**Hand-over after the visit: automatic wire mesh welding line, 20 a year**

The buyer is an integrator. He fits each line to one customer's hall, where flat steel mesh panels are made from straightened wires already cut to length. Operators should only load bundles and lift off finished panels.

**The mesh**
- 16 line wires at 125 mm pitch on the first job, welded to cross wires 1,985 mm long. Wires are 2 to 8 mm.
- Panels are 2, 2.5 or 3 m long and weigh up to 24 kg. Line wire arrives in 300 kg bundles.
- Other sites will want wider pitches, in 25 mm steps.
- The weld schedule for the thickest wires asks for 8 kN at every crossing.
- On light mesh he wants 200 welding strokes a minute.

**The hall**
- Room for 12 x 6 m with doors shut, and 2.7 m high.
- The crane lifts 5 t.
- Floors are up to 8 mm out of level.
- Panels come off by hand, so they must leave between 850 and 1,050 mm above the floor.
- Expect weld spatter and mill scale.

**What the integrator brings**
- 400 V three-phase, air at 6 bar, and cooling water at 4 bar.
- His own control cabinet, standing apart. He wants to plug the line in, not wire it on site.
- Fence and light curtain. The legs need fixing points for the fence, and our emergency stops must work on two channels with his. Gaps at moving parts that a hand can reach follow ISO 13854.

**Our side**
We are a steel fabrication shop with small machining. No mill here takes pieces four metres long, so don't count on milling long seats.

The designer's answer:

## Sixteen crossings at once

All crossings on a cross wire may weld together, so the frame sees 16 x 8.46 kN = 135 kN. A C-frame would leave one side open, but it gapes under load. I close the frame: two 50.8 mm uprights, 2,160 apart inside, with a box beam above and one below.

As a beam on two supports, the upper one (200 x 400 x 16) sees 135 kN x 2.16 m / 8 = 36 kN m, about 20 MPa. The lower one (200 x 300 x 16) sees about 30 MPa. Together they give about 0.7 mm, which the press stroke takes up. Two 20 mm dowels at each beam end carry 34 kN each, 108 MPa in shear. Every stroke repeats this, and the fatigue limit in EN 1993-1-9 is about 46 MPa. So the flange bolts must carry the load by friction, or the dowels grow to 32 mm; to be settled before release.

## 8 kN inside a 125 mm pitch

One moving bar over all electrodes would share its force unevenly between wires of unequal thickness, so each line wire gets its own air press. A single cylinder for 8 kN at 6 bar needs a 130 mm bore, wider than the pitch. Three 80 mm stages in series fit a 100 mm square body: 5,027 + 2 x 4,536 = 14,099 mm², or 8.46 kN. Hollow stems lead air to the lower stages. The presses slide on a T-rail and lock by lever.

The 35 mm stroke closes on two 2 mm wires. A brass scraper keeps spatter from the ram's bush.

## Current to moving electrodes

Four transformers form two circuits. Eight presses at 2.2 kA thermal make 17.6 kA a circuit.

- **Minus** goes up a 15 x 250 copper link: 4.7 A/mm², no water.
- **Plus** must climb between the outermost wire and the upright, about 140 mm. A 250 mm bar doesn't fit, so the riser is 15 x 80 at 14.7 A/mm², with a water tube soldered on.
- A flat braid in one round loop reaches each ram.

## Laying line wires at any pitch

| Option | Result |
|---|---|
| Fixed magazine, chains across the table | Pitch is built into the chain's carriers; each new mesh needs new ones |
| Magazine that travels across the table | Pitch is a servo position; about 1,100 kg must move |

I take the second. The bundle rolls down 8° arms against magnet wheels. Toothed wheels comb the wires into one layer, and pocket discs drop them one at a time into three combs. A feeder with 16 grippers then pushes the wires through guides to the weld line.

The shortest wires rest on three arms, 1 kN each. The worst case is a bundle set down at the arms' outer ends, up to 200 mm from their weakest section of 15.9 x 26 mm: about 115 MPa, or 230 MPa if the load comes on suddenly, against 355 MPa for S355.

With half of the loaded magazine, 5.4 kN, on one runway (80 x 100 x 6, 2.5 m between legs), sag is about 2 mm. The drop guides clear the feeder by 5 mm, less this sag and that of the magazine's own 4 m beams. That sum is still to be done, and the guides shortened if it takes too much.

## Cross wires from behind

In front of the portal, a cross wire hopper would stand in the magazine's way. It goes behind, with pocket discs and a 41° chute. At friction 0.6 a wire still slides (tan 41° = 0.87). The 10 mm channel passes an 8 mm wire, and four magnet fingers hold it on the weld line.

## Long ways without a long mill

Rails and carriage pads are aligned, then bedded in metal-filled epoxy, 3 and 2 mm thick. Full-length jigs drill the M6 rows to 0.75 mm, and racks have 7 mm holes. Transfer, feeder and pull-out share one kit: two rails, two racks, and a cross shaft that keeps the carriage square. A 2.6 kW servo through 10:1 gives 80 N m, so 2 kN on 80 mm pinions. Only the pull-out has a longer one of 4.8 kW: 140 N m, so 3.5 kN.

| Axis | Needs | Has |
|---|---|---|
| Transfer | 1,100 kg x 1.5 m/s² = 1.7 kN | 2 kN |
| Feeder | 98 kg x 10 m/s² = 1.0 kN | 2 kN |
| Pull-out | 225 kg with its rotor x 18 m/s² + drag = 4.1 kN; like 2.9 kN steady | 5 kN peak, 3.5 kN steady |
| Magnet rotor | 18 N m to strip magnets + 440 N x 0.3 x 0.13 m bundle friction = 35 N m; 52 N m at friction 0.6, below 50 once 7% of the bundle is used | 50 N m, 100 N m peak |
| Cross wire discs | 900 N x 0.6 x 0.07 m = 38 N m | 50 N m |
| Line wire discs | queue of 1.2 kN x sin 12.3° x 0.6 x 0.07 m = 11 N m | 50 N m |
| Comb shaft | to be tested | 50 N m |
| Comb lift | comb and wires, about 200 N | 340 N |
| Feeder gripper | 1.2 kg x 10 m/s² = 12 N | 100 N x 2 x 0.15 = 30 N |
| Exit jaw | 24 kg x 10 m/s² / 4 = 60 N | 430 N |
| Gripper swing | four arms, about 40 N m | 2.8 kN x 0.12 m = 336 N m |
| Edge rail | ledge and half a panel, about 20 N m | 100 N m |

Even half of the loaded magazine on one runner would be 5.4 kN, against a rating of 26.5 kN. The transfer's spring brake gives 4.5 kN and stops 1,100 kg from 0.8 m/s in about 80 mm, rotor energy apart. Limit sensors on this axis act 100 mm before the buffers. About 20 mm, or 25 ms, is left for the rotor's energy and the brake's closing time. That isn't shown to be enough: the sensors' place must be worked out from the brake's data.

## Pieces for 20 lines a year

That volume pays for jigs but not for dies or castings.

| Family | Material | Process and what it asks |
|---|---|---|
| Beams, legs, rails, runways | S235; main beams S355 | Sawn, jig-drilled; square cuts, threads in the walls |
| Uprights | S235 | Flame-cut; dowel holes reamed at assembly |
| Webs, ribs, arms | S235, S355 | Cut from plate; flat outlines |
| Hood, covers, trays | DC01 | Cut and folded |
| Discs, combs, chute tips | Wear steel 450 HB | Cut from plate |
| Bus bars, holders | Copper | Sawn, drilled; holders also milled |
| Press stages, pistons | 6061-T6 | Milled or turned |
| Rams | C45 | Turned, hardened, ground, chromed |
| Insulators | Phenolic laminate | Sawn, drilled |

Servos, rails, racks, sealed bearings, valves, small cylinders, transformers and braids are bought.

## Leads, water and air

All leads to the cabinet end at plugs on a side duct. The trailing loops of feeder and pull-out are 220 mm high, so a 14 mm lead bends on 110 mm. Six water branches serve transformers, copper and holders. The unions on the copper's tubes bear 16 bar against the hall's 4; the flow at 4 bar has to be worked out. A 20 l reservoir sits on the upper beam.

## Assembly and service

1. Build the presses on the bench and slide them onto the upper beam's rail.
2. Join uprights, lower beam and transformer cradle; align, ream and dowel.
3. Fit transformers, copper and lower electrodes, then the exit table.
4. Lower in the press beam, then slide in the cross wire feeder; dowel both.
5. Set the input table, feeder, runways and magazine. Once they stand level, tighten the feet's lock nuts and run thread locker into the threads.
6. Connect services and close the covers.

The hinged hood door opens onto the valves; the presses are reached below it. The rail ends 30 mm from the upright, so a whole press can't slide off; four tie bolts part its cylinder from the cap.

## Check against the brief

| Target | Verdict |
|---|---|
| 2 to 8 mm wire | Met by geometry: two 2 mm wires take 33 of the 35 mm stroke, and 8 mm wires pass 9 mm guides; combs, discs and ledge beam are change parts |
| 125 mm pitch, wider in 25 mm steps | 125 met, and wider with an even number of line wires. At 150, at least one of the exit grippers would foul a line wire if they could only be pinned at ±250 and ±625. So the hook shaft has more pin holes, at ±225, ±275 and ±575: one place is always 37.5 mm or more from a wire, and half a gripper and half an 8 mm wire take 24. Missed with an odd number: the middle wire's lower holder finds no seat in the 60 mm gap between the lower bus bars; how to carry it there has to be worked out |
| 2, 2.5 and 3 m panels | Met; each length lies on two combs or more, and pull-out travel is 3.5 m |
| 24 kg panel, 300 kg bundle | Met by the loads above |
| 8 kN a crossing | 8.46 kN before seal friction, which may take 0.46 kN; to be tested. If it takes more, the presses need a pressure booster |
| 200 strokes/min | Just reached by the sum at 3.5 kN: 0.15 s for a 100 mm pull and 0.15 s for the rest of a stroke, so 60 / 0.3 = 200. No time is left over, and the sum leaves out the cross wire: it slides down the 950 mm chute in 0.7 s at friction 0.3, but in 1.0 s at 0.6, a whole stroke later. So 200 isn't shown yet; the chute needs a gate that releases each wire on time, and then 200 is to be tested. At 7 kN, with heavy mesh pulled at 10 m/s², it is about 120, estimated. At 10 m/s² the pull alone would take 0.2 s, and light mesh would get about 170. A pull in 0.15 s asks for 18 m/s²: 150 kg of carriage and 75 kg for a rotor and gear of 12 kg cm² make 225 kg x 18 m/s² + drag = 4.1 kN. Over half of each stroke, that heats the servo like a steady 4.1 kN x √0.5 = 2.9 kN; the other axes' 2 kN would be too little, so the pull-out's servo is rated 3.5 kN |
| 12 x 6 x 2.7 m | Met: 10.8 x 5.4 x 2.43 m. The open hood door makes it 6.4 m wide |
| 5 t crane | Portal about 3.7 t of 6.5 t in all; estimated, to be weighed |
| Floor 8 mm out | Met; feet have 10 mm of thread to spare |
| Panel height | Met: 950 mm; edge rails fold down for the hands |
| Spatter and mill scale | Scrapers guard the rams, and a sheet the transformers' rectifiers. Rails and racks lie open: they need wipers or covers, not in the model yet |
| Plugs | Met toward his cabinet, by plugs on the duct. Missed between the modules: those leads run through without plugs at the joints, so they must be laid on site. Each needs a plug and socket at the joint, their place to be worked out |
| Fence, stops | Met: fence holes in the runway legs, five two-channel stops |
| ISO 13854 | 25 mm finger gap at the edge rails; other places to be checked on site. One is known to fail: at full travel the pull-out's servo stops 80 mm from the end stand's bearer, and an arm needs 120 mm, so the light curtain must cover this place. Any gap there that fails the standard must be widened or put out of reach before the line runs, by a fixed guard or, where carriages and panels pass, by the light curtain |

Weak spots I don't accept: the riser laps may reach 118 °C and the risers 135 °C, estimated and to be tested. They burn at a touch, so both need a fixed, vented guard, and the test must run with it on. Its shape round the hoses and leads beside the risers has to be worked out. The model below still lacks this guard and the other changes called for above; it can't be released before the beam dowels, the guards and the joint plugs are settled. Short stretches of edge on some heavy pieces stay square after cutting and can cut a hand, so the shop breaks them with a file before painting.

One I accept: very rough wire, with friction near 1, may wedge in the line wire separator.

design.py (build123d, millimetres) builds the pieces and their assembly, and ends with product, the parts list, where each made piece names the folder of its shop programs. Part 1 of 7:

FILE: design.py
"""Automatic wire mesh welding line: input table with a travelling line wire magazine, welding portal, exit table.

x runs with the mesh from the weld line, y across from the middle of the line, z up from the floor.
"""
import math
from collections import Counter, defaultdict, namedtuple
from contextlib import contextmanager

from build123d import *

# ---- Stock

Section = namedtuple("Section", "w h wall corner", defaults=(0, 0))  # lying: wide by high; standing: along x by along y
SHEET, PLATE_3, PLATE_5, PLATE_6, PLATE_10, PLATE_13, PLATE_16, PLATE_19, PLATE_25, PLATE_51 = 1.9, 3.04, 4.76, 6.35, 9.53, 12.7, 15.88, 19.05, 25.4, 50.8
BEND_RADIUS = {SHEET: 2, PLATE_3: 3.5, PLATE_5: 5}
EDGE_BREAK = 0.3  # on the open rims and ends of pieces that are too large to tumble
TUBE_60, TUBE_80, TUBE_60X80 = Section(60, 60, 6, 9), Section(80, 80, 6, 9), Section(60, 80, 6, 9)
HEAVY_TUBE = Section(60, 60, 8, 12)  # its wall takes M8
CLEAR = {3: 3.4, 5: 5.5, 6: 6.6, 8: 9, 10: 11, 12: 13.5, 16: 17.5}  # ISO 273, medium
PITCH = {5: 0.8, 6: 1, 8: 1.25, 10: 1.5, 12: 1.75, 16: 2, 20: 2.5}
CAP_HEAD = {5: (8.5, 4), 6: (10, 5), 8: (13, 6), 10: (16, 8), 12: (18, 10), 16: (24, 14)}  # ISO 4762: head, key
NUT = {6: (10, 5.2), 12: (18, 10.8), 16: (24, 14.8), 20: (30, 18)}  # ISO 4032: across flats, height
SINK = 2.24  # ISO 10642: head over thread
COLLAR = 2  # insulating collar under a bolt's head
CONICAL_WASHER = (23, 2.5)  # DIN 6796 for M10, drawn flat
LOCATING_PIN, PIN_PLAY = (10, 60), 0.02  # the hole that slips over a pin is reamed so much over
LEAD_IN, PIN_GRIP = 0.5, 0.03  # a pressed pin's hole is reamed so much under
UP, DOWN, AHEAD, BACK, FAR, NEAR = (0, 0, 1), (0, 0, -1), (1, 0, 0), (-1, 0, 0), (0, 1, 0), (0, -1, 0)
SIDES = (-1, 1)

# ---- The mesh that the line is set for

WIRE, WIRE_Z, WIRE_PITCH, WIRE_COUNT = 5, 950, 125, 16  # line and cross wires meet at WIRE_Z; the line takes 2 to 8
BED_Z = WIRE_Z - WIRE
WIRE_YS = [(k - (WIRE_COUNT - 1) / 2) * WIRE_PITCH for k in range(WIRE_COUNT)]
SETTING_STEP = 25  # guides, grippers, lower holders, stop fingers and chute tips move along rows of holes; combs, discs and the ledge beam are change parts
SETTING_YS = [WIRE_YS[0] + k * SETTING_STEP for k in range((WIRE_COUNT - 1) * WIRE_PITCH // SETTING_STEP + 1)]
GAP_YS = [y + SETTING_STEP / 2 for y in SETTING_YS[:-1]]  # places between the electrodes

# ---- Bought units that the axes share

SHAFT, SHAFT_HOLE = 30, 45
RAIL_W, RAIL_H, RAIL_WAIST, RAIL_SINK = 23, 22, 16.6, 9  # profile rail, size 25
RAIL_SCREW_PITCH = 180  # every third place of the rail's 60 pitch
RUNNER_L, RUNNER_STEEL, RUNNER_W, RUNNER_H, RUNNER_GAP, RUNNER_HOLES, RUNNER_TAP = 84, 58, 48, 40, 5.5, 35, 10
RAIL_BED, PAD_BED = 3, 2  # epoxy, moulded under the aligned rails and pads, for milled seats that no mill here is long enough for
PAD_SEAT = RAIL_BED + RUNNER_H + PAD_BED
BUFFER, BUFFER_SCREWS = (30, 40, 28), 22
LIMIT, LIMIT_L, LIMIT_Y, LIMIT_SCREWS = Section(10, 7), 40, 17.5, 28  # flat limit sensor beside a rail; the runners pass 1.5 over it
BRAKING_WAYS = {"Pullout": 50, "Feeder": 50, "Transfer": 100}  # from a limit sensor's signal to the buffer
PAD_L, PAD_LIP = 70, 28  # a runner pad's length, and how far it reaches past the rail's middle
RACK_W, RACK_H, RACK_SCREW_PITCH, RACK_SCREW_Z, RACK_PROUD = 24, 22, 375, 14, 2  # module 2; heights are to the pitch line
RACK_TOOTH = [(2.48, -2.5), (0.84, 2)]  # half width, and height over the pitch line, at root and tip
ROW_POSITION, ROW_CLEAR = 0.75, 7  # long rows of M6: the zone that a full-length jig holds, and the mating holes to ISO 273, coarse
PINION_D, PINION_W, MESH_PLAY = 80, 20, 0.5
PINION_TEETH, PINION_TOOTH = 40, [(37.5, 3.1), (40, 2.25), (42, 1.03)]  # radius and half angle from root to tip, just inside the involute
PINION_Z = RACK_PROUD + MESH_PLAY + PINION_D / 2  # pinion shaft over the rail's seat
BEARING_BOLTS, BEARING_W, BEARING_FLANGE, BEARING_HUB, BEARING_H, BEARING_RIM, BEARING_SCREW = 116.5, 83, 13, 30.5, 42, 39.7, 10  # FYTB 30 TF
Gear = namedtuple("Gear", "box depth holes motor reach")  # hollow-shaft servo gear: housing, screw pattern, motor's side and far end
LARGE_GEAR, SMALL_GEAR = Gear(130, 120, 104, 112, 360), Gear(90, 80, 70, 76, 250)
PULL_GEAR = LARGE_GEAR._replace(reach=420)  # the pull-out's longer motor on the same housing
GEAR_HUB, GRUB, GRUB_Z = 44, (6, 6), 36.5
CLAMP_D, CLAMP_L, CLAMP_SLIT, CLAMP_SCREW, CLAMP_SCREW_AT = 62, 20, 2, (8, 25), (22, 8)  # slit collar of hubs and pinions
FOOT_BASE, FOOT_H, SMALL_FOOT_BASE, SMALL_FOOT_H, FOOT_HEX = 100, 150, 60, 175, (16, 30)
FOOT_PLATE_Z = 95
ANCHOR, ANCHOR_X, ANCHOR_TOP = 12, 36, 35  # floor anchor through each large foot
FITTING, FITTING_THREAD, FITTING_L = 10, 7, 20  # push-in fitting M10 x 1
VALVE_BLOCK, VALVE_BLOCK_EARS = (60, 50, 45), 76
CABLE_CLAMP, CABLE_WINDOW, CABLE_CLAMP_SCREWS = (14, 110, 24), (82, 18), 96
CHAIN_LOOP = 220  # height of a trailing loop: a 14 lead bends at nearly 8 diameters

# ---- Portal frame

HOOD_X, HOOD_Y, HOOD_Z, HOOD_BEVEL = (-300, 450), (-1630, 1440), (1840, 2430), 45
PORTAL_IN, PORTAL_X = 1080, (-215, 440)  # inner faces of the uprights; their front and rear edges
PORTAL_OUT, PORTAL_MID = PORTAL_IN + PLATE_51, PORTAL_IN + PLATE_51 / 2
MOUNT_D, MOUNT_H, MOUNT_STUD, MOUNT_XS = 120, 80, 30, (-120, 380)
SOLE, SOLE_X = Section(80, 60), (-260, 460)
SOLE_TOP = MOUNT_H + SOLE.h
LOWER_BEAM, LOWER_BEAM_Z = Section(200, 300, 16, 24), 650
UPPER_BEAM, UPPER_BEAM_Z = Section(200, 400, 16, 24), 1960
FLANGE_LAND, FLANGE_INSET, DOWEL = 8, 50, (20, 60)  # weld land round a beam; the dowels carry the presses' 135 kN in shear
BEAM_END = PORTAL_IN - PLATE_19
BUS_TIE, GUIDE_TIE, CRADLE_TIE, RAIL_TIE = (-185, 1320), (-185, 895), (-185, 170), (390, 792)  # x, z of the tie tubes
DUCT, DUCT_AT, DUCT_END, DUCT_PASS = Section(200, 260), (290, 310), -2270, 150
DUCT_FLANGE, DUCT_BOLTS = Section(290, 290, 0, 10), (250, 220)
DUCT_LID, DUCT_LID_Y, DUCT_WINDOW, DUCT_LID_SCREWS = Section(180, 900, 0, 5), -1650, Section(120, 840, 0, 10), (150, 240)  # screws: across, along
DUCT_END_SCREWS, DUCT_END_WINDOW = (164, 224), Section(150, 190, 0, 20)
SHOE_SCREWS = [(x, z) for x in (-110, 0) for z in (200, 250)]  # they take the jacking shoes when the portal is moved
COLUMN_X, COLUMN_Z, COLUMN_DEPTH, COLUMN_BEVEL, COLUMN_LIP = (-135, 115), (470, 1520), 300, 60, 30
COLUMN_SCREW_ZS = (-470, 0, 470)  # from the cover's middle
FIELD_BOX, FIELD_BOX_AT, FIELD_BOX_EARS = (180, 270, 250), (-20, 1660), (220, 200)
CHEEK_BOLTS = [(x, z) for x in (350, 410) for z in (1540, 1650)]
CHEEK_DOWELS, TIE_DOWEL_Z = [(380, 1530), (380, 1660)], 19  # they fix the chute to the stop fingers
HOOD_SCREW_ZS, HOOD_SCREW_Y, ROOF_SCREW_XS = (1900, 2110, 2320), 15, (-180, 75, 330)
HOOD_PASS, HOOD_PASS_AT, EARTH_AT = 80, (-190, 1990), (390, 560)
BOND_AT, BOND_Y = (0, 350), 320  # each secondary circuit is earthed from its minus collector to an upright
STOP_AT, STOP_BOX, STOP_EARS = (280, 930), (72, 72, 56), 96  # emergency stop station
EXIT_STOP_Z, LOADING_STOP_Z = 700, 850  # further stations on the end stand and at the loading side

# ---- Welding circuit

CRADLE_Y, CRADLE_FRONT, CRADLE_BAR_Y, CRADLE_MOUNT_YS = 840, -950, 950, (-900, 0, 900)
TABLE_LEG_XS, TABLE_Y = (-4380, -480), 900
TRANSFORMER_YS, TRANSFORMER_W, TRANSFORMER_X, TRANSFORMER_H = (-630, -210, 210, 630), 240, (-705, -445, -170), 200  # core from, to; rectifier to
TRANSFORMER_Z = CRADLE_TIE[1] + TUBE_60.h / 2
TRANSFORMER_FOOT, TRANSFORMER_BOLTS = 12, 280
POLE_ZS, POLE_BOLTS = {"plus": 250, "minus": 350}, 50
COLLECTOR, COLLECTOR_X, COLLECTOR_Y = Section(30, 80), -145, (150, 690)
LINK, RISER = Section(15, 250), Section(15, 80)
LINK_INSET = 35  # the uncooled minus link reaches inward from its screws, between pole screw and earth stud
LINK_X = COLLECTOR_X + COLLECTOR.w / 2 + LINK.w / 2
RISER_Y, RISER_BOLTS, LINK_BOLTS = 1025, [(y, z) for y in (-20, 20) for z in (-20, 20)], [(y, 0) for y in (-75, -25, 25, 75)]  # in each lap
BUS_Y, BUS_L = 500, 940  # middle and length of each secondary circuit's bus bars; minus ends 15 short of the plus riser
LOWER_BUS, LOWER_BUS_X, INSULATION = Section(160, 30), -35, 10
LOWER_BUS_Z = LOWER_BEAM_Z + LOWER_BEAM.h / 2 + INSULATION + LOWER_BUS.h / 2
BUS_BOLT_X, BUS_BOLT_YS = -60, (-375, 0, 375)
UPPER_BUS, UPPER_BUS_Z, UPPER_BUS_ROWS = Section(15, 80), 1290, 22  # bolts above its middle, jumpers below
UPPER_BUS_X = BUS_TIE[0] + TUBE_60.w / 2 + INSULATION + UPPER_BUS.w / 2
COOLING_TUBE, COOLING_X = (8, 12), -92  # bore, outside
COOLING_L, COOLING_Z = BUS_L - 80, LOWER_BUS_Z + (LOWER_BUS.h + COOLING_TUBE[1]) / 2
RISER_TUBE_X, RISER_TUBE_Z = LINK_X - (RISER.w + COOLING_TUBE[1]) / 2, 770
RISER_TUBE_L, RISER_TUBE_LEG = 920, 90  # it runs from lap to lap, and turns inward to the mouths of its unions
BUS_TUBE_Z = UPPER_BUS_Z + (UPPER_BUS.h + COOLING_TUBE[1]) / 2
COLLECTOR_TUBE_Z = POLE_ZS["plus"] - (COLLECTOR.h + COOLING_TUBE[1]) / 2
PLUS_TUBE_Y = 600  # the tubes of plus collector and upper bus bar lie on them into the riser's laps, where the current is greatest
PLUS_TUBE_TILT = 20  # under the collector the tube's ends slope down, clear of the riser's foot
CRANK_ANGLE, CRANK_R, CRANK_FLAT, CRANK_END = 25, 30, 24, 36  # both ends of a cooling tube rise off its bar
CRANK = 2 * CRANK_R * (1 - math.cos(math.radians(CRANK_ANGLE))) + CRANK_FLAT * math.sin(math.radians(CRANK_ANGLE))
UNION, UNION_L, UNION_SOCKET = 19, 40, 18  # from the 12 tube to the 10 hose
LUG, LUG_REACH = Section(60, 14, 0, 3), (18, 55)  # pressed sleeve of a braid; its ends above and below the bolt
LUG_ANGLE, LUG_KNEE, LUG_BEND, JUMPER_LEAD = 30, 22, 20, 20  # the sleeve on the bus bar is angled out, which widens the braid's loop
ELECTRODE, ELECTRODE_L, ELECTRODE_BOLTS, ELECTRODE_BOLT_Z = Section(20, 30), 60, 32, 18  # a change part: one of 85 spans five wires at 20 pitch
ELECTRODE_BEVEL = (5, 3)  # leads the line wire onto the lower face, and the cross wire under the upper one
HOLDER_X, HOLDER_W, HOLDER_SETBACK = (-25, ELECTRODE.w / 2), 60, 7
WATER_WAY, WATER_WAY_X, WATER_WAY_Z, WATER_PORTS = 7, -8, 50, 28  # cross-drilled in both holders
HOLDER_FOOT, HOLDER_BOLT_X = (45, 25), 28  # lower holder: toe's x and height
GUIDE_BLOCK, GUIDE_L, GUIDE_BORE, GUIDE_MOUTH, GUIDE_BOLTS = Section(70, 40), 40, 9, 24, 2 * SETTING_STEP
FINGER, FINGER_YS, FINGER_BOLTS, MAGNET = Section(12, 50), (-750, -250, 250, 750), 28, (10, 5)  # cross wire stops on insulating pads

# ---- Press: three 80 stages in series, 8.4 kN at 6 bar

PRESS, PRESS_STROKE, OPEN_Z = Section(100, 100), 35, 982  # OPEN_Z: the upper electrode's face; it clears the chute by 10 and closes on two 2 mm wires
HOLDER_TOP, SHIM = 1295, 5
YOKE_Z, YOKE_X, YOKE_BOLTS = HOLDER_TOP + SHIM, (-25, 52), [(-8, -21), (-8, 21)]
GUIDE_PIN, GUIDE_PIN_X, GUIDE_PIN_PLAY = (12, 100), 36, 0.2
GUIDE_Z, GUIDE_H = 1345, 60
STAGES, STAGE_H, STAGE_FLOOR, PRESS_BORE = 3, 90, 18, 80
SPIGOT_H, SPIGOT_IN, SPIGOT_PLAY, SPIGOT_SEAT = 3, 44, 0.1, 3.5  # a ring under each stage centres it in the bore below; depth of the guide's recess
STAGE_ZS = [GUIDE_Z + GUIDE_H + k * STAGE_H for k in range(STAGES)]
RAM, RAM_PLAY, RAM_PASSAGE = 25, 0.05, 26
RAM_BUSH, SCRAPER_H, ROD_SEAL = (32, 50), 5, (33, 6)  # outside, length
SEAL_TOP = STAGE_FLOOR - 3  # the air presses the upper rod seals against this shoulder, and the lowest one onto the ram bush
GUIDE_LIP, SCRAPER_PLAY, SEAL_SQUEEZE = GUIDE_H - RAM_BUSH[1] - SCRAPER_H, 0.1, 1.4
STEM_THREAD, STEM_PITCH, STEM_STUB, STEM_RELIEF, STEM_BORE, STEM_VENT = 14, 1.5, 18, (11.5, 3), 7, (5, 5)
PISTON_D, PISTON_H, PISTON_PAD, PISTON_SOCKET = 79.4, 33, (36, 4), 24
PISTON_RING, GUIDE_BAND = (71, 5), (79.9, 9.5)  # the ring is squeezed 12%; the band's outside and width
Groove = namedtuple("Groove", "root width z")
RING_GROOVE, BAND_GROOVE = Groove(71.2, 6.5, -13), Groove(77, 9.7, -28)
SPANNER_HOLE, SPANNER_PINS, TOMMY_HOLE, TOMMY_Z = (5.5, 6), 52, 6.6, 12  # a pin spanner turns the pistons while a bar holds the ram
FACE_RING, FACE_GROOVE = (84, 2), (2.6, 1.5)
TIE_SCREWS, PORT_DEPTH, PORT_RISER = 80, 24, (-31, 8.5)
CAP_Z, CAP_H, CAP_PORT_Z, CAP_PLAY = STAGE_ZS[-1] + STAGE_H, 71, 15, 0.6
T_HEAD, T_NECK, T_RAIL_END = Section(60, 16), Section(30, 30), 1050
T_NECK_Z = UPPER_BEAM_Z - UPPER_BEAM.h / 2 - T_NECK.h / 2
T_HEAD_Z = T_NECK_Z - (T_NECK.h + T_HEAD.h) / 2
T_RAIL_SCREW_YS = range(-1000, 1001, 250)
LEVER_STUD, LEVER_ANGLE, TIE_BOLT = 25, 240, (8, 345)
VALVE_YS, VALVE_Z, VALVE_BASE, VALVE_PITCH, VALVE_BOLTS = (-500, 500), 1990, (130, 440, 40), 45, (90, 410)
RESERVOIR_D, RESERVOIR_BOLTS = 206, (110, 800)

# ---- Separating wheels of both wire feeders

HUB, HUB_L, HUB_SPIGOT, HUB_PLAY, HUB_SCREW = 60, 50, (45, 5), 0.2, (8, 16)  # the play outlasts the weld's shrinkage
HUB_FLATS, HUB_SCREW_Z, HUB_PIN_Z = 38, 20, 38  # flats clock the wheel on its hub and a cross pin the hub on its shaft; the screw takes up the play
RIB, BUSH, BUSH_FLANGE, BARB = PLATE_10, 36, (48, 2), (0.5, 3)
POCKET_R, POCKETS, SHROUD_GAP = 70, 8, 1.5
POCKET_RELIEF = 0.5  # a pocket is one wire deep, with a ramp ahead and a flat behind that the next wire rides onto
POCKET = [(1, -2 * WIRE), (-POCKET_RELIEF, -2 * WIRE), (-POCKET_RELIEF, -0.6 * WIRE), (-WIRE, -0.6 * WIRE), (-WIRE, WIRE / 2), (1, 1.2 * WIRE)]
LINE_ENTRY, CROSS_ENTRY = 30, 22  # degrees above level at which the wires run straight at the shaft, and a pocket rests
CHUTE_GAP = 1.3 * WIRE  # queued line wires can't climb on each other

# ---- Cross wire feeder

CROSS_SHAFT, CROSS_RIB_YS = (780, 1560), (-875, -375, 375, 875)
CROSS_TUBES = [(640, 1350), (950, 1565), (560, 1605)]  # under the chute, under the tray, over the chute
CHEEK_TOP = 1680
CHEEK = [(325, 1510), (590, 1510), (590, 1300), (690, 1300), (690, 1490), (1000, 1490), (1000, CHEEK_TOP), (325, CHEEK_TOP)]
CHUTE_TIP, CHUTE_ANGLE, CHUTE_L = (4, 966), 41, 950
CHUTE_START, CHUTE_DEPTH, CROSS_GAP = 25, 36, 10  # ribs and ledges end clear of the presses, and pass an 8 wire
TIP_UNDER, TIP_L, TIP_BEVEL, TIP_SETTING = WIRE_Z + WIRE + 2, 180, (30, 6), (-3, 9)  # the tips slide along the chute to suit the wire
TIP_BAR, TIP_BAR_AT, TIP_BAR_END, TIP_HOLDER, TIP_HOLDER_L, TIP_SCREWS = Section(40, 20), 140, 900, Section(60, 25), 45, 36
HOPPER_L = 250  # 260 wires lie against the discs, which stir them
STRIPPER = [(POCKET_R, 95), (120, 115)]  # radii and angles of the edge that lifts the heap off the discs
RIB_CROWN = [(750, 1610), (800, 1612)]
CROSS_RIB = [(1025, 1720), (1045, 1715), (1000, 1470), (735, 1470), (690, 1300), (590, 1300)]
HOPPER_SENSOR_AT, CHUTE_SENSOR_AT = (885, 1533), (300, -22)  # the second along and above the chute
CROSS_LEDGE = [(510, 1665), (510, 1555), (540, 1490), (30, 1030)]
SIDE_PLATE = [(50, 975), (700, 1500), (760, 1580), (890, 1580), (915, 1600), (1020, 1600), (1020, 1700), (790, 1680), (30, 1020)]
SIDE_SPACER, SIDE_SPACER_L, SIDE_SPACERS = Section(20, 20), 115, [(400, 1285), (670, 1510), (985, 1616)]  # change parts: for cross wires 1985 long
SERVO_GUARD_X, SERVO_GUARD_OUT, SERVO_GUARD_DROP, SERVO_GUARD_SCREWS = (660, 960), 125, 160, 200

# ---- Exit table

EXIT_RAIL, EXIT_X, SIDE_BEAM_X, SIDE_BEAM_Y = Section(60, 120, 6, 9), (170, 4760), 470, 1080
EXIT_RAIL_YS, TRACK_Y = range(-750, 751, 300), 450  # the pull-out hangs under the two rails at TRACK_Y
EXIT_TOP = BED_Z - 3  # the wire tips pass over the ends of rails and ledges
EXIT_Z, DECK_Z = EXIT_TOP - EXIT_RAIL.h / 2, EXIT_TOP - EXIT_RAIL.h
KEY_HOLE = 22  # in a tube's wall, opposite a screw
STAND_XS, STAND_IN, STAND_Z, STAND_TOPS = (790, 4700), 1175, 110, (970, 820)  # front faces; between the posts; near and far post
POST, STAND_HEAD, BEARER, FLOOR_BAR = Section(220, 120, 8, 12), Section(120, 80, 6, 9), Section(120, 140, 8, 12), Section(40, 40)
STAND_HEAD_Z, STAND_TIE_Z, STAND_PANEL_X, SHORT_BEARER_Y = DECK_Z - BEARER.h - STAND_HEAD.h / 2, 260, 45, 690
BEARER_XS = [x + BEARER.w / 2 for x in STAND_XS]
RAIL_SEATS = (RAIL_TIE[0], BEARER_XS[0], STAND_XS[1] + 30)
END_RAIL_X, END_RAIL_SEATS = EXIT_X[1] + EXIT_RAIL.w / 2, (-900, 0, 900)
FLOOR_FRAME_L, FLOOR_FOOT_YS = 1100, (-1100, 0, 1100)
POST_COVER_TOP, POST_COVER_W, POST_SCREW_XS, POST_SCREW_ZS = 715, 210, (-85, 85), (160, 360, 560)
HEAD_PLATE_Z, HEAD_PLATE_SCREWS, HAND_HOLE, HAND_COVER, HAND_COVER_SCREWS = 845, (170, 210), 80, 130, 106
POST_PASS, POST_PASS_ZS, POST_PASS_SCREWS, ROUND_COVER, GLAND_PLATE = 25, (215, 600), 70, 110, Section(70, 100, 0, 5)  # spare cable ways of the first stand
PANEL_HOLE, PANEL_HOLES = 18, [(-760, 330), (-930, 330), (-930, 410), (-930, 490)]  # fixing holes in the first stand
TROUGH, TROUGH_X, TROUGH_Y, TROUGH_SEATS = Section(100, 50, 3, 5), (850, 4740), 300, (880, 4722)  # carries the trailing cables
EDGE_SHAFT, EDGE_Y, EDGE_LEDGE, EDGE_BEARING_XS = 20, 1015, Section(100, 6), (620, 2550, 4480)
EDGE_Z = EXIT_TOP - EDGE_LEDGE.h - EDGE_SHAFT / 2
EDGE_REACH = SIDE_BEAM_Y - EXIT_RAIL.w / 2 - EDGE_Y
EDGE_BEARING, EDGE_BEARING_L, EDGE_PLAY, EDGE_SCREWS = Section(60, 65), 40, 0.5, [(-10, -32), (10, -32)]  # play for a welded shaft
LEDGE_GAP = 25  # finger gap of ISO 13854
PANEL_SENSOR_AT = (2000, EXIT_TOP - 24)  # the next pull waits until the panel is taken
ACTUATOR_X, ACTUATOR_L, ACTUATOR_Z, ACTUATOR_SCREWS = 4610, 160, (-135, 45), [(x, z) for x in (-55, 55) for z in (-35, -80)]

# ---- Pull-out carriage; it hangs under the rails

PULL_TRAVEL, PULL_RUNNERS, PULL_PINION_X, PULL_RACK_X = 3500, (610, 870), 700, 660
PULL_RAIL_X = PULL_RUNNERS[0] - RUNNER_L / 2
PULL_RAIL_L, PULL_RACK_L = PULL_TRAVEL + PULL_RUNNERS[1] - PULL_RUNNERS[0] + RUNNER_L, PULL_TRAVEL + PINION_D
PULL_SHAFT, HOOK_SHAFT = (PULL_PINION_X, DECK_Z - PINION_Z), (520, 765)
PULL_X, PULL_Z, PULL_WEB_YS, PULL_VALVE_AT = (435, 920), (702, 852), (-401, 63, 401), (860, 150)
PULL_CLAMP_AT, CLAMP_POST_W = (900, TROUGH_Y, STAND_HEAD_Z - STAND_HEAD.h / 2 + CHAIN_LOOP), 120
PULL_RACK_Y = TRACK_Y + EXIT_RAIL.w / 2 + RACK_W / 2
GRIPPER_YS, GRIP_X, ARM_TOP = (-625, -250, 250, 625), 100, 931  # GRIP_X: where the first cross wire is taken
SPARE_GRIPPER_YS = (-575, -275, -225, 225, 275, 575)  # further pin places, for wider line wire pitches
HOOK_FACE = GRIP_X - WIRE / 2
GRIPPER_ARM = [(HOOK_FACE, 885), (HOOK_FACE, ARM_TOP), (450, ARM_TOP), (550, 805), (550, 730), (490, 730), (490, 795), (440, 875)]
HOOK, HOOK_Z, HOOK_SCREW_ZS = Section(15, 20), (885, 960), (897, 919)
JAW, JAW_H, JAW_STROKE, JAW_OPEN, JAW_Z = Section(10, 30), 36, 20, 16, 953  # it swings up clear of the wire, and has 4 left to squeeze
JAW_X = GRIP_X + WIRE / 2 + JAW_OPEN
JAW_CYLINDER_X, JAW_CYLINDER, JAW_ROD, JAW_SCREW_XS = (135, 235), Section(40, 44, 0, 3), 12, (200, 222)
SWING_Y, SWING_LEVER, SWING_LENGTH, SWING_STROKE, SWING_EYE, SWING_PIN = -330, 120, 260, 16, 14, 12
SWING_EYE_AT = (HOOK_SHAFT[0], HOOK_SHAFT[1] + SWING_LEVER)
SWING_ANCHOR = (SWING_EYE_AT[0] + SWING_LENGTH, SWING_EYE_AT[1])
SWING_BARREL, SHOULDER, CROSS_PIN, SEAT_PLAY = Section(95, 95, 0, 10), SWING_EYE + 0.4, (10, 60), 0.05

# ---- Input table

LEG_Z = FOOT_PLATE_Z + PLATE_25
TABLE_FOOT, TABLE_FEET = Section(220, 80, 0, 20), [(-80, 0), (80, 0)]
STRINGER_Z, CROSS_BEAM_Z, CROSS_BEAM_XS, END_BEAM_Y = 570, 855, (-4230, -2910, -1590), 985
COMB_Y, RAMP_TOE, RAMP_SCREW_Z, RAMP_SCREW_YS = 975, (-880, 825), 880, range(-875, 876, 350)  # the tip of a 2 wire hangs 85 low before the ramp lifts it to its guide
COMB_FOOT, COMB_MOUTH, COMB_VEE, COMB_LIFT = 820, 64, 35, 20  # the combs rise to take the wires and sink to let the grippers pass
LIFTER, LIFTER_H, LIFTER_YS, LIFTER_SCREWS, LIFTER_FACE, COMB_SCREWS = Section(20, 70, 0, 2), 60, (-600, 600), 54, 32, 36
COMB_VALVE_Y = 830

# ---- Line wire feeder; it is parked behind the left runway

FEED_TRAVEL, FEED_RUNNERS, FEED_GUIDE, FEED_GUIDE_Y = 3650, (-4370, -4190), Section(50, 50), 1010
FEED_SEAT = CROSS_BEAM_Z + TUBE_60X80.h / 2 + FEED_GUIDE.h
FEED_SHAFT = (sum(FEED_RUNNERS) / 2, FEED_SEAT + PINION_Z)
FEED_RAIL_X, FEED_RACK_X = FEED_RUNNERS[0] - RUNNER_L / 2, FEED_SHAFT[0] - PINION_D / 2
FEED_RAIL_L, FEED_RACK_L = FEED_TRAVEL + FEED_RUNNERS[1] - FEED_RUNNERS[0] + RUNNER_L, FEED_TRAVEL + PINION_D
FEED_RACK_Y = FEED_GUIDE_Y + FEED_GUIDE.w / 2 + RACK_W / 2
FEED_WEB_IN, FEED_X, FEED_Z, FEED_BEAM = 1082, (-4477, -4145), (920, 1060), (-4440, 1020)
HOSE_PASS, TEE, TEE_L, TEE_AT = 22, 11, 36, (46, 1036)  # the grippers' hose passes the web and runs from tee to tee
FEED_VALVE_AT, SHELF, SHELF_Z = (-4425, 955), Section(100, 6), 545  # the shelf carries the trailing cables
FEED_CLAMP_AT, CABLE_ARM_W, CABLE_ARM_SCREW_ZS = (-4360, 1000, SHELF_Z + CHAIN_LOOP), 14, (932, 956)
GRIPPER, GRIPPER_Z, GRIPPER_SCREWS, GRIPPER_STROKE = Section(36, 44, 0, 3), (972, 1045), SETTING_STEP, 8
GRIPPER_OPEN, GRIPPER_LOW = 9, BED_Z - 4  # the fingers close to 1 and reach below the wire

# ---- Runways of the magazine

RUNWAY, RUNWAY_XS, RUNWAY_Y, RUNWAY_Z, RUNWAY_LEG_YS = Section(80, 100, 6, 9), (-4520, -350), (-1330, 3080), 1050, (-1250, 1250, 2730)
RUNWAY_TOP, RUNWAY_UNDER = RUNWAY_Z + RUNWAY.h / 2, RUNWAY_Z - RUNWAY.h / 2
RUNWAY_FOOT, RUNWAY_FEET = Section(200, 200, 0, 20), 140
FENCE_HOLE_ZS = (430, 730)  # the safety fence is bolted to the legs
RUNWAY_TIE, RUNWAY_TIE_Y, RUNWAY_TIE_Z, SPACER = Section(30, 30), -1290, 1040, Section(40, 40)
TRAY_W, TRAY_L, TRAY_YS, TRAY_LIPS, TRAY_SCREW_PITCH, TRAY_SCREW_Z = 400, 1998, (-1260, 742), (35, 60), 600, 38
TRAY_WINDOW, TRAY_WINDOW_AT = 110, (-4760, 1120)  # the cables come up here
GUSSET = [(0, 0), (-390, 0), (-390, -20), (-120, -150), (0, -150)]
CHAIN_X, CHANNEL, CHANNEL_Y, CHANNEL_SCREW_YS = -4895, Section(100, 30, 3), (400, 3050), (800, 1700, 2600)
TRANSFER_RANGE, TRANSFER_RUNNERS, TRANSFER_PINION_Y = (-50, 2100), (1400, 2700), 2880  # it moves toward -y
TRANSFER_TRAVEL = TRANSFER_RANGE[1] - TRANSFER_RANGE[0]
TRANSFER_RAIL_Y, TRANSFER_RACK_Y = TRANSFER_RUNNERS[1] + RUNNER_L / 2 - TRANSFER_RANGE[0], TRANSFER_PINION_Y + PINION_D / 2 - TRANSFER_RANGE[0]
TRANSFER_RAIL_L, TRANSFER_RACK_L = TRANSFER_TRAVEL + TRANSFER_RUNNERS[1] - TRANSFER_RUNNERS[0] + RUNNER_L, TRANSFER_TRAVEL + PINION_D
SERVICE_ZS, SERVICE_SCREWS = (250, 420), 50  # air unit and water manifold on the last table leg

# ---- Line wire magazine; outlines are (y, z), and the wires flow toward -y

MAGAZINE_REACH = 75  # from a runway's middle to the web
WEB_OUT = (RUNWAY_XS[0] + MAGAZINE_REACH, RUNWAY_XS[1] - MAGAZINE_REACH)
WEB_IN = (WEB_OUT[0] + PLATE_13, WEB_OUT[1] - PLATE_13)
MAGAZINE_WEB = [(1040, 1075), (2970, 1075), (2970, 1430), (1190, 1430), (1040, 1230)]
BUNDLE_BEAM, BUNDLE_BEAM_AT = Section(100, 150, 8, 12), (2450, 1165)
SLIDE_BEAM, SLIDE_BEAM_AT = Section(100, 100, 8, 12), (1650, 1140)
LEDGE_BEAM, LEDGE_BEAM_AT, LEDGE_TILT, LEDGE_BOLTS = Section(120, 120, 6, 9), (1270, 1335), 45, 90  # stands on its corner
BUNDLE_SEAT, SLIDE_SEAT = BUNDLE_BEAM_AT[1] + BUNDLE_BEAM.h / 2, SLIDE_BEAM_AT[1] + SLIDE_BEAM.h / 2
ROTOR_SHAFT, COMB_SHAFT, POCKET_SHAFT, TRANSFER_SHAFT = (2050, 1255), (1630, 1340), (1130, 1150), (TRANSFER_PINION_Y, RUNWAY_TOP + PINION_Z)
ARM_XS, STATION_XS = (-3855, -3465, -3055, -2465, -1880, -1290, -770), (-4100, -3730, -2770, -2160, -1440, -740)
SADDLE, SADDLE_SCREWS = Section(90, 100, 0, 8), 56
BUNDLE_ARM = [(2900, 1370), (2125, 1256), (2125, 1222), (2380, BUNDLE_SEAT + PLATE_10), (2540, BUNDLE_SEAT + PLATE_10), (2660, 1275), (2700, 1315), (2900, 1350)]
SLIDE_KNEE, SLIDE_ANGLE, SLIDE_L, LEDGE_L = 96, 12.3, 814, 412  # at the knee the slide dips toward the pocket shaft
DROP_END = FEED_Z[1] + 5  # the feeder passes under the drop guides
SLIDE = [(1165, 1195), (1110, 1200), (1069, 1160), (1069, DROP_END), (1100, DROP_END), (1200, 1100), (1585, SLIDE_SEAT + PLATE_10), (2095, SLIDE_SEAT + PLATE_10), (2095, 1300)]
LEDGE_NOSE = [(1700, 1335), (1680, 1385), (1520, 1400)]
LEDGE_TAIL, LEDGE_VEE = [(1030, 1200), (1030, DROP_END), (1057, DROP_END), (1057, 1135), (1130, 1160)], 65
FUNNEL_ROD, FUNNEL_ROD_L, FUNNEL_ROD_AT, FUNNEL_ROD_ANGLE = Section(16, 16), 490, (1480, 1350), 30
ROTOR_R, ROTOR_MAGNETS, ROTOR_WINDOW = 130, 4, (75, 60)  # windows: radius of their circle, diameter
ROTOR_STEP, ROTOR_HEEL, POT_MAGNET = 5, 7, (10, 20)  # a step behind each magnet carries the wires up
COMB_R, COMB_TEETH, COMB_TOOTH = 45, 16, 6
END_PLATE_XS, END_PLATE_Y, END_PLATE_TOPS, END_PLATE_LIP, END_PLATE_FOOT = (-4255, -620), (1680, 1900, 2900), (1450, 1495), 40, 60
WIRE_TAILS, END_PLAY = {2000: -2920, 2500: -3135, 3000: -4240}, 15  # both end plates are set so that each length lies on two combs or more, its tip past the last
END_PLATE_LOW, END_PLATE_NOSE, END_PLATE_SCREWS = 1262, 1340, (42, 50)
DRIVE_BRACKET_XS, DRIVE_BRACKET_Y, DRIVE_BRACKET_Z, DRIVE_COVER_Y, DRIVE_COVER_SCREW_YS = (-2380, -1800), 2970, (1070, 1295), 2760, (2800, 2920)
CHAIN_BRACKET, CHAIN_BRACKET_Z = [(0, 2180), (0, 2560), (-512, 2500), (-512, 2380)], 1225
CHAIN_CLAMP_Y = 2395
CHAIN_PASS, CHAIN_PASS_D = (2775, 1245), 60  # cable way through webs and brackets
ROTOR_MOTOR, ROTOR_FLANGE, ROTOR_MOTOR_SCREWS, ROTOR_HUB_L, ROTOR_GRUB_ZS = (100, 230), (136, 12), 80, 70, (28, 52)
DROP_SENSOR, DROP_SENSOR_L, DROP_SENSOR_AT, DROP_SENSOR_SCREWS = Section(70, 24, 0, 6), 190, (1042, 1135), 94
SENSOR, SENSOR_DEPTH, SENSOR_AT, SENSOR_SCREWS = Section(110, 40, 0, 4), 35, (2610, 1297), 80
MAGAZINE_BOX, MAGAZINE_BOX_AT, MAGAZINE_BOX_EARS = (130, 150, 80), (2880, 1330), 150

# ---- Covers and services

HOOD_SEAM, HOOD_WALL_TOP, PANEL_LIP = 10, HOOD_Z[1] - HOOD_BEVEL - 5, 25
PANEL_LIP_END, DOOR_STIFFENER, DOOR_STIFFENER_Z = PORTAL_IN - 5, Section(25, 25, 2, 4), 2320
HANDLE_AT, HANDLE_L, CORNER_SIDE, CORNER_L = (770, 2010), 90, 54, 46
HINGE_ZS, HINGE_H, HINGE_LEAF, HINGE_SCREWS, HINGE_REACH, CATCH_ZS = (1970, 2250), 72, 6, 40, (-HOOD_SCREW_Y, 42), (2040, 2180)  # reach: to the screws in hood and door
GUARD_Z, GUARD_SCREW_ZS, GUARD_SLOT, GUARD_SLOTS, GUARD_LIP = (975, 1280), (1090, 1240), (12, 90), 2 * WIRE_COUNT, 30
SPLASH_COVER, SPLASH_Y, SPLASH_SCREW_X = [(-435, 400), (-395, 400), (-395, 490), (-165, 560)], 820, -418
PLUG, PLUG_SCREWS, PLUG_YS = Section(130, 50, 0, 6), 150, (-1350, -2000)  # heavy-duty connectors to the cabinet
PLUG_WINDOW, PLUG_FRAME = Section(PLUG.w - 10, PLUG.h - 10, 0, 3), Section(175, 65, 0, 6)
MAIN_PLUG, MAIN_PLUG_SCREWS = 110, 135
LEAD_PASS, LEAD_PASS_Y, GROMMET_WALL = 22, -1220, 4
GROMMETS = {"Lead grommet": (LEAD_PASS, PLATE_3), "Hose grommet": (HOSE_PASS, PLATE_13), "Web grommet": (CHAIN_PASS_D, PLATE_13),
            "Hood grommet": (HOOD_PASS, PLATE_51), "Tray grommet": (TRAY_WINDOW, PLATE_3), "Duct grommet": (DUCT_PASS, PLATE_51)}


# ---- Features; each works on the part that is being built

def along(point, way, distance):
    return tuple(p + w * distance for p, w in zip(point, way))


def against(way):
    return along((0, 0, 0), way, -1)


def facing(point, way, x=None):
    """The place at a point whose z points that way."""
    return Plane(point, x_dir=x or (FAR if abs(way[0]) > 0.5 else AHEAD), z_dir=way).location


def spot(place, point):
    return tuple(round(v, 3) + 0 for v in (place * Pos(point)).position)


def heading(place, way):
    return spot(Rot(*place.orientation), way)


def about(middle, size):
    return middle - size / 2, middle + size / 2


def square(pitch, across=None):
    return [(i * pitch / 2, j * (across or pitch) / 2) for i in SIDES for j in SIDES]


def row(length, pitch, margin=20):
    """Evenly spaced places, centred on a length that starts at 0."""
    gaps = int((length - 2 * margin) // pitch)
    return [(length - gaps * pitch) / 2 + k * pitch for k in range(gaps + 1)]


def polar(centre, radius, degrees):
    return centre[0] + radius * math.cos(math.radians(degrees)), centre[1] + radius * math.sin(math.radians(degrees))


def plane_across(axis, at):
    """Sketch plane square to an axis; it reads (y, z), (x, z) or (x, y)."""
    return {"X": Plane.YZ.offset(at), "Y": Plane.XZ.offset(-at), "Z": Plane.XY.offset(at)}[axis]


def pull(sketch, axis, span, mode=Mode.ADD):
    extrude(sketch.sketch, amount=span[1] - span[0], dir={"X": AHEAD, "Y": FAR, "Z": UP}[axis], mode=mode)


def prism(axis, span, outline, radius=0, mode=Mode.ADD):
    """An outline, with its corners rounded, drawn along an axis."""
    with BuildSketch(plane_across(axis, span[0])) as sketch:
        with BuildLine():
            Polyline(*outline, close=True)
        make_face()
        if radius:
            fillet(sketch.vertices(), radius)
    pull(sketch, axis, span, mode)


def block(xs, ys, zs, mode=Mode.ADD):
    with Locations((sum(xs) / 2, sum(ys) / 2, sum(zs) / 2)):
        Box(*(abs(b - a) for a, b in (xs, ys, zs)), mode=mode)


def bar(section, axis, span, at=(0, 0), mode=Mode.ADD):
    """A length of flat bar or hollow section."""
    with BuildSketch(plane_across(axis, span[0])) as sketch:
        with Locations(at):
            Rectangle(section.w, section.h)
            if section.corner:
                fillet(sketch.vertices(), section.corner)
            if section.wall:
                RectangleRounded(section.w - 2 * section.wall, section.h - 2 * section.wall, section.corner - section.wall, mode=Mode.SUBTRACT)
    pull(sketch, axis, span, mode)


def rounds(points, way, d, length, mode=Mode.ADD):
    with Locations(*[facing(point, way) for point in points]):
        Cylinder(d / 2, length, align=(Align.CENTER, Align.CENTER, Align.MIN), mode=mode)


def holes(points, way, d, depth):
    rounds(points, way, d, depth, Mode.SUBTRACT)


def blind_holes(seats, d, depth):
    for seat in seats:
        holes([seat.position], heading(seat, UP), d, depth)
        with Locations(seat * Pos(0, 0, depth)):
            Cone(d / 2, 0, 0.3 * d, align=(Align.CENTER, Align.CENTER, Align.MIN), mode=Mode.SUBTRACT)


def disc(d, span, mode=Mode.ADD):
    rounds([(0, 0, span[0])], UP, d, span[1] - span[0], mode)


def hexagon(flats, span, mode=Mode.ADD):
    prism("Z", span, [polar((0, 0), flats / math.sqrt(3), 60 * k) for k in range(6)], mode=mode)


def turned(profile):
    """A half section of (diameter, z) points, revolved about z."""
    with BuildSketch(Plane.XZ) as sketch:
        with BuildLine():
            Polyline(*[(d / 2, z) for d, z in profile], close=True)
        make_face()
    revolve(sketch.sketch, Axis.Z)


def folded(axis, span, line, thickness):
    """Sheet bent along a line of corner points; the metal lies to the left of the line."""
    points = [Vector(p) for p in line]
    normals = [Vector(UP).cross((b - a).normalized()) for a, b in zip(points, points[1:])]
    pairs = list(zip(normals[:1] + normals, normals + normals[-1:]))
    other = [p + (a + b) * (thickness / (1 + a.dot(b))) for p, (a, b) in zip(points, pairs)]
    with BuildSketch(plane_across(axis, span[0])) as sketch:
        with BuildLine():
            Polyline(*points, *other[::-1], close=True)
        make_face()
        for p, q, (a, b) in list(zip(points, other, pairs))[1:-1]:
            inside, outside = (q, p) if a.cross(b).Z > 0 else (p, q)
            fillet(sketch.vertices().sort_by_distance(inside)[0], BEND_RADIUS[thickness])
            fillet(sketch.vertices().sort_by_distance(outside)[0], BEND_RADIUS[thickness] + thickness)
    pull(sketch, axis, span)


def break_edges(piece, thickness, size):
    """Chamfers the rim and the windows on both faces of a cut piece; size 0 leaves it as the beam cuts it."""
    if size:
        skins = [skin for skin in piece.faces() if all(abs(side.length - thickness) > 0.001 for side in skin.edges())]
        sides = Counter(side for skin in skins for rim in skin.wires() if len(rim.edges()) > 1 for side in rim.edges())
        chamfer([side for side, count in sides.items() if count == 1], size)


def break_ends(piece, axis):
    """Chamfers both sawn ends of a length of stock."""
    chamfer(piece.edges().filter_by(plane_across(axis, 0)), EDGE_BREAK)


def sawn(section, axis, span):
    with BuildPart() as length:
        bar(section, axis, span)
    return length.part


def sleeve(bore, outside, span):
    with BuildPart() as ring:
        disc(outside, span)
        if bore:
            disc(bore, span, Mode.SUBTRACT)
    return ring.part


# ---- Entries of the parts list

S235, S355, DC01, C45, O1, WEAR = "mild steel S235", "structural steel S355", "steel DC01", "steel C45", "tool steel O1", "wear steel 450 HB"
ALUMINIUM, COPPER, STAINLESS, LAMINATE = "aluminium 6061-T6", "copper", "stainless steel 304", "phenolic laminate"
DARK, GREY, PALE, LIGHT, WHITE, BLUE = "#62626e paint", "#6c6c70 paint", "#b9b8d2 paint", "#c9c8d0 paint", "#f4f4f2 paint", "#b4c2e4 paint"
OILED = "oiled steel"  # bright-drawn bar, h9
EPOXY = "metal-filled epoxy bedding putty, 160 MPa"


def made(folder, material, finish):
    return {"folder": folder, "material": material, "finish": finish}


def bought(name, material, finish, grams, threads=()):
    return {"bought": name, "material": material, "finish": finish, "grams": grams, "threads": list(threads)}


def threads(points, way, d, length, male=False, pitch=None):
    return [{"male": male, "d": d, "pitch": pitch or PITCH[d], "from": point, "to": along(point, way, length)} for point in points]


def jig_placed(*rows):
    return {"features": [{"at": point, "d": 6, "position": ROW_POSITION} for points in rows for point in points]}


def axis_kit(name, rail_length, rack_length):
    """Rails, runner blocks, racks and pinions of one linear axis."""
    guide = f"profile rail and carriage 25, standard, {rail_length} long, 26.5 kN"
    gearing = f"rack and pinion set, module 2, 40 teeth with clamping hub, {rack_length} long"
    return {f"{name} rail": bought(guide, "bearing steel", "ground steel", round(3.21 * rail_length)),
            f"{name} rail bed": bought(f"{EPOXY}, for {rail_length} of rail", "epoxy resin", "grey plastic", round(0.11 * rail_length)),
            f"{name} runner": bought(guide, "bearing steel", "ground steel", 510, threads([(x, y, RUNNER_H) for x, y in square(RUNNER_HOLES)], DOWN, 6, RUNNER_TAP)),
            f"{name} rack": bought(gearing, "hardened steel", "blackened steel", round(4.1 * rack_length)),
            f"{name} pinion": bought(gearing, "hardened steel", "blackened steel", 1000, clamp_thread(PINION_W / 2))}


# ---- Standard parts and bought units

def make_screw(d, length):
    head, key = CAP_HEAD[d]
    with BuildPart() as screw:
        turned([(0, -length), (d, -length), (d, 0), (head, 0), (head, d), (0, d)])
        hexagon(key, (d / 2, d), Mode.SUBTRACT)
    return screw.part


def make_insulated_bolt(d, length):
    head, key = CAP_HEAD[d]
    with BuildPart() as bolt:
        turned([(0, -length), (d, -length), (d, 0), (2 * d, 0), (2 * d, COLLAR), (head, COLLAR), (head, COLLAR + d), (0, COLLAR + d)])
        hexagon(key, (COLLAR + d / 2, COLLAR + d), Mode.SUBTRACT)
    return bolt.part


def make_contact_screw(d, length):
    (head, key), (washer, t) = CAP_HEAD[d], CONICAL_WASHER
    with BuildPart() as screw:
        turned([(0, -length), (d, -length), (d, 0), (washer, 0), (washer, t), (head, t), (head, t + d), (0, t + d)])
        hexagon(key, (t + d / 2, t + d), Mode.SUBTRACT)
    return screw.part


def make_button_screw(d, length):
    with BuildPart() as screw:
        turned([(0, -length), (d, -length), (d, 0), (1.75 * d, 0), (1.75 * d, 0.08 * d), (1.5 * d, 0.28 * d), (0.75 * d, 0.55 * d), (0, 0.55 * d)])
        hexagon(0.6 * d, (0.2 * d, d), Mode.SUBTRACT)
    return screw.part


def make_sunk_screw(d, length):
    with BuildPart() as screw:
        turned([(0, -length), (d, -length), (d, (d - SINK * d) / 2), (SINK * d, 0), (0, 0)])
        hexagon(0.6 * d, (-0.4 * d, 0), Mode.SUBTRACT)
    return screw.part


def make_set_screw(d, length):
    with BuildPart() as screw:
        disc(d, (-length, 0))
        hexagon(d / 2, (-d / 2, 0), Mode.SUBTRACT)
    return screw.part


def make_dowel(d, length):
    with BuildPart() as pin:
        disc(d, (0, length))
        chamfer(pin.edges().filter_by(GeomType.CIRCLE), d / 10)
    return pin.part


def lock_nut(d):
    with BuildPart() as nut:
        hexagon(NUT[d][0], (0, NUT[d][1]))
        disc(d, (0, NUT[d][1]), Mode.SUBTRACT)
    return nut.part


def make_foot_nut():
    return lock_nut(20)


def make_sheet_nut():
    return lock_nut(6)


def make_small_foot_nut():
    return lock_nut(16)


def levelling_foot(d, base, height):
    with BuildPart() as foot:
        turned([(0, 0), (base, 0), (base, FOOT_HEX[0] / 2), (2 * d, FOOT_HEX[0]), (d, FOOT_HEX[0]), (d, height), (0, height)])
        hexagon(NUT[d][0], FOOT_HEX)
    return foot.part


def make_levelling_foot():
    with BuildPart() as foot:
        add(levelling_foot(20, FOOT_BASE, FOOT_H))
        flats, height = NUT[ANCHOR]
        for d, top in ((2 * ANCHOR, FOOT_HEX[0]), (ANCHOR, ANCHOR_TOP)):
            rounds([(ANCHOR_X, 0, 0)], UP, d, top)
        prism("Z", (FOOT_HEX[0], FOOT_HEX[0] + height), [polar((ANCHOR_X, 0), flats / math.sqrt(3), 60 * k) for k in range(6)])
    return foot.part


def make_small_levelling_foot():
    return levelling_foot(16, SMALL_FOOT_BASE, SMALL_FOOT_H)


def rail_outline(play):
    w, n, h = RAIL_W / 2 + play, RAIL_WAIST / 2 + play, RAIL_H
    half = [(w, 0), (w, 0.45 * h), (n, 0.58 * h), (n, 0.68 * h), (w, 0.8 * h), (w, h + play)]
    return half + [(-y, z) for y, z in half[::-1]]


def profile_rail(length):
    seats = [(x, 0, RAIL_H) for x in row(length, RAIL_SCREW_PITCH)]
    with BuildPart() as rail:
        prism("X", (0, length), rail_outline(0))
        holes(seats, DOWN, 7, RAIL_H)
        holes(seats, DOWN, 11, RAIL_SINK)
    return rail.part


def rail_bed(length):
    with BuildPart() as bed:
        block((0, length), about(0, RAIL_W), (-RAIL_BED, 0))
        holes([(x, 0, 0) for x in row(length, RAIL_SCREW_PITCH)], DOWN, 7, RAIL_BED)
    return bed.part


def make_pad_bed():
    with BuildPart() as bed:
        block(about(0, RUNNER_STEEL), about(0, RUNNER_W), (0, PAD_BED))
        holes([(x, y, 0) for x, y in square(RUNNER_HOLES)], UP, CLEAR[6], PAD_BED)
    return bed.part


def make_runner():
    with BuildPart() as runner:
        block(about(0, RUNNER_STEEL), about(0, RUNNER_W), (RUNNER_GAP, RUNNER_H))
        block(about(0, RUNNER_L), about(0, RUNNER_W - 2), (RUNNER_GAP, RUNNER_H - 2))  # end caps with scrapers
        prism("X", about(0, RUNNER_L), rail_outline(0.15), mode=Mode.SUBTRACT)
        holes([(x, y, RUNNER_H) for x, y in square(RUNNER_HOLES)], DOWN, 6, RUNNER_TAP)
    return runner.part

def runner_pad(reach):
    """Lies on a runner block and reaches sideways to the carriage's web."""
    with BuildPart() as pad:
        block(about(0, PAD_L), (-PAD_LIP, reach), (0, PLATE_19))
        holes([(x, y, 0) for x, y in square(RUNNER_HOLES)], UP, CLEAR[6], PLATE_19)
    return pad.part


def make_end_buffer():
    with BuildPart() as buffer:
        bar(Section(*BUFFER[:2], 0, 3), "Z", (0, BUFFER[2]))
        holes([(0, y, 0) for y in about(0, BUFFER_SCREWS)], UP, CLEAR[6], BUFFER[2])
    return buffer.part


def buffer_places(start, length):
    return start - BUFFER[0] / 2, start + length + BUFFER[0] / 2


def buffer_screws(start, length):
    return [(x, y) for x in buffer_places(start, length) for y in about(0, BUFFER_SCREWS)]


def make_limit_sensor():
    with BuildPart() as sensor:
        bar(LIMIT, "X", about(0, LIMIT_L), (0, LIMIT.h / 2))
        with Locations(*[(x, 0, LIMIT.h) for x in about(0, LIMIT_SCREWS)]):
            CounterSinkHole(CLEAR[3] / 2, SINK * 3 / 2, counter_sink_angle=90)
    return sensor.part


def limit_places(kit, length):
    """Along a rail, where the leading runner's steel stands one braking way short of each buffer."""
    return about(length / 2, length - RUNNER_L + RUNNER_STEEL - 2 * BRAKING_WAYS[kit])


def limit_screws(kit, length):
    return pairs(limit_places(kit, length), LIMIT_SCREWS)


def rack(length, pinion_at):
    """Its teeth leave a gap opposite the pinion's middle, where a tooth of the pinion stands."""
    pitch, (foot, root) = math.pi * PINION_D / PINION_TEETH, RACK_TOOTH[0]
    first = (pinion_at + pitch / 2) % pitch
    tooth = [(-x, z) for x, z in RACK_TOOTH] + RACK_TOOTH[::-1]
    teeth = [(first + k * pitch + x, z) for k in range(int((length - first - foot) // pitch) + 1) for x, z in tooth]
    with BuildPart() as toothed:
        prism("Y", about(0, RACK_W), [(0, -RACK_H), (0, root), *teeth, (length, root), (length, -RACK_H)])
        holes([(x, -RACK_W / 2, -RACK_SCREW_Z) for x in row(length, RACK_SCREW_PITCH)], FAR, ROW_CLEAR, RACK_W)
    return toothed.part


def clamp_collar(z):
    """A slit collar from z upward, with the seat of its screw."""
    (x, y), middle = CLAMP_SCREW_AT, z + CLAMP_L / 2
    disc(CLAMP_D, (z, z + CLAMP_L))
    block((0, CLAMP_D), about(0, CLAMP_SLIT), (z, z + CLAMP_L), Mode.SUBTRACT)
    holes([(x, y, middle)], FAR, 14, CLAMP_D)
    holes([(x, 0, middle)], FAR, CLEAR[8], y)
    holes([(x, 0, middle)], NEAR, 8, CLAMP_D)


def clamp_thread(z):
    return threads([(CLAMP_SCREW_AT[0], -CLAMP_SLIT / 2, z + CLAMP_L / 2)], NEAR, 8, 20)


def make_pinion():
    with BuildPart() as pinion:
        tooth = [(r, -a) for r, a in PINION_TOOTH] + PINION_TOOTH[::-1]
        prism("Z", about(0, PINION_W), [polar((0, 0), r, k * 360 / PINION_TEETH + a) for k in range(PINION_TEETH) for r, a in tooth])
        clamp_collar(PINION_W / 2)
        disc(SHAFT, (-PINION_W, PINION_W + CLAMP_L), Mode.SUBTRACT)
    return pinion.part


def make_bearing_housing():
    ear = BEARING_BOLTS / 2 + 12.5
    with BuildPart() as housing:
        quarter = [(ear, 11), (16, BEARING_W / 2)]
        half = quarter + [(-x, y) for x, y in quarter[::-1]]
        prism("Z", (0, BEARING_FLANGE), half + [(x, -y) for x, y in half[::-1]], 15)
        turned([(0, BEARING_FLANGE), (BEARING_W - 4, BEARING_FLANGE), (BEARING_W - 8, BEARING_HUB), (0, BEARING_HUB)])
        disc(BEARING_RIM + 0.1, (0, BEARING_H), Mode.SUBTRACT)
        holes([(s * BEARING_BOLTS / 2, 0, 0) for s in SIDES], UP, 11.5, BEARING_FLANGE)
    return housing.part


def make_bearing_inner_ring():
    with BuildPart() as ring:
        add(sleeve(SHAFT, BEARING_RIM, (2, BEARING_H)))
        holes([(0, -BEARING_RIM, GRUB_Z)], FAR, GRUB[0], 2 * BEARING_RIM)
    return ring.part


def gear_plug(gear):
    """Mouth of the keyed M23 plug that takes a servo's power, brake and encoder."""
    return gear.reach - 20, gear.motor / 2 + 16, gear.depth / 2 - 10


def servo_gear(gear):
    """Its seat is z = 0, its hollow shaft lies on z, and its motor points along x."""
    with BuildPart() as case:
        bar(Section(gear.box, gear.box, 0, 8), "Z", (0, gear.depth))
        rounds([(0, 0, gear.depth / 2)], AHEAD, gear.motor - 10, gear.box)
        bar(Section(gear.motor, gear.motor, 0, 12), "X", (0.8 * gear.box, gear.reach), (0, gear.depth / 2))
        rounds([gear_plug(gear)], NEAR, 26, 20)
        disc(GEAR_HUB + 0.1, (0, gear.depth), Mode.SUBTRACT)
        holes([(x, y, 0) for x, y in square(gear.holes)], UP, CLEAR[8], gear.depth)
    return case.part


def gear_hub(gear):
    with BuildPart() as hub:
        disc(GEAR_HUB, (1, gear.depth + 1))
        clamp_collar(gear.depth + 1)
        disc(SHAFT, (0, 2 * gear.depth), Mode.SUBTRACT)
    return hub.part


def make_axis_servo():
    return servo_gear(LARGE_GEAR)


def make_axis_servo_hub():
    return gear_hub(LARGE_GEAR)


def make_pullout_servo():
    return servo_gear(PULL_GEAR)


def make_pullout_servo_hub():
    return gear_hub(PULL_GEAR)


def make_index_servo():
    return servo_gear(SMALL_GEAR)


def make_index_servo_hub():
    return gear_hub(SMALL_GEAR)


def make_cable_clamp():
    with BuildPart() as clamp:
        bar(Section(*CABLE_CLAMP[:2], 0, 3), "Z", (0, CABLE_CLAMP[2]))
        block(about(0, CABLE_CLAMP[0]), about(0, CABLE_WINDOW[0]), (0, CABLE_WINDOW[1]), Mode.SUBTRACT)
        holes(cable_clamp_screws(), UP, CLEAR[6], CABLE_CLAMP[2])
    return clamp.part


def cable_clamp_screws(place=Pos()):
    return [spot(place, (0, y, 0)) for y in about(0, CABLE_CLAMP_SCREWS)]


def make_breather():
    with BuildPart() as breather:
        disc(FITTING, (-FITTING_THREAD, 0))
        hexagon(13, (0, 7))
        disc(6, (-FITTING_THREAD, 7), Mode.SUBTRACT)  # filled with a sintered disc
    return breather.part


def make_screw_plug():
    return make_set_screw(FITTING, FITTING_THREAD)


def make_hose_fitting():
    with BuildPart() as fitting:
        disc(FITTING, (-FITTING_THREAD, 0))
        hexagon(14, (0, FITTING_L))
        disc(6, (-FITTING_THREAD, FITTING_L), Mode.SUBTRACT)
    return fitting.part


def valve_block_screws(place=Pos()):
    return [spot(place, (x, 0, 0)) for x in about(0, VALVE_BLOCK_EARS)]


def make_valve_block():
    w, h, depth = VALVE_BLOCK
    with BuildPart() as valves:
        bar(Section(VALVE_BLOCK_EARS + 14, h, 0, 5), "Z", (0, 4))
        bar(Section(w, h, 0, 2), "Z", (0, depth - 8))
        for x in about(0, w / 2):
            bar(Section(w / 2 - 4, h - 6, 0, 2), "Z", (0, depth), (x, 0))
        holes(valve_block_screws(), UP, CLEAR[6], 4)
    return valves.part


# ---- Portal frame

def flange_bolts(beam):
    return square(beam.w - 2 * FLANGE_INSET, beam.h - 2 * FLANGE_INSET)


def flange_dowels(beam):
    return [(0, s * (beam.h / 2 - FLANGE_INSET)) for s in SIDES]
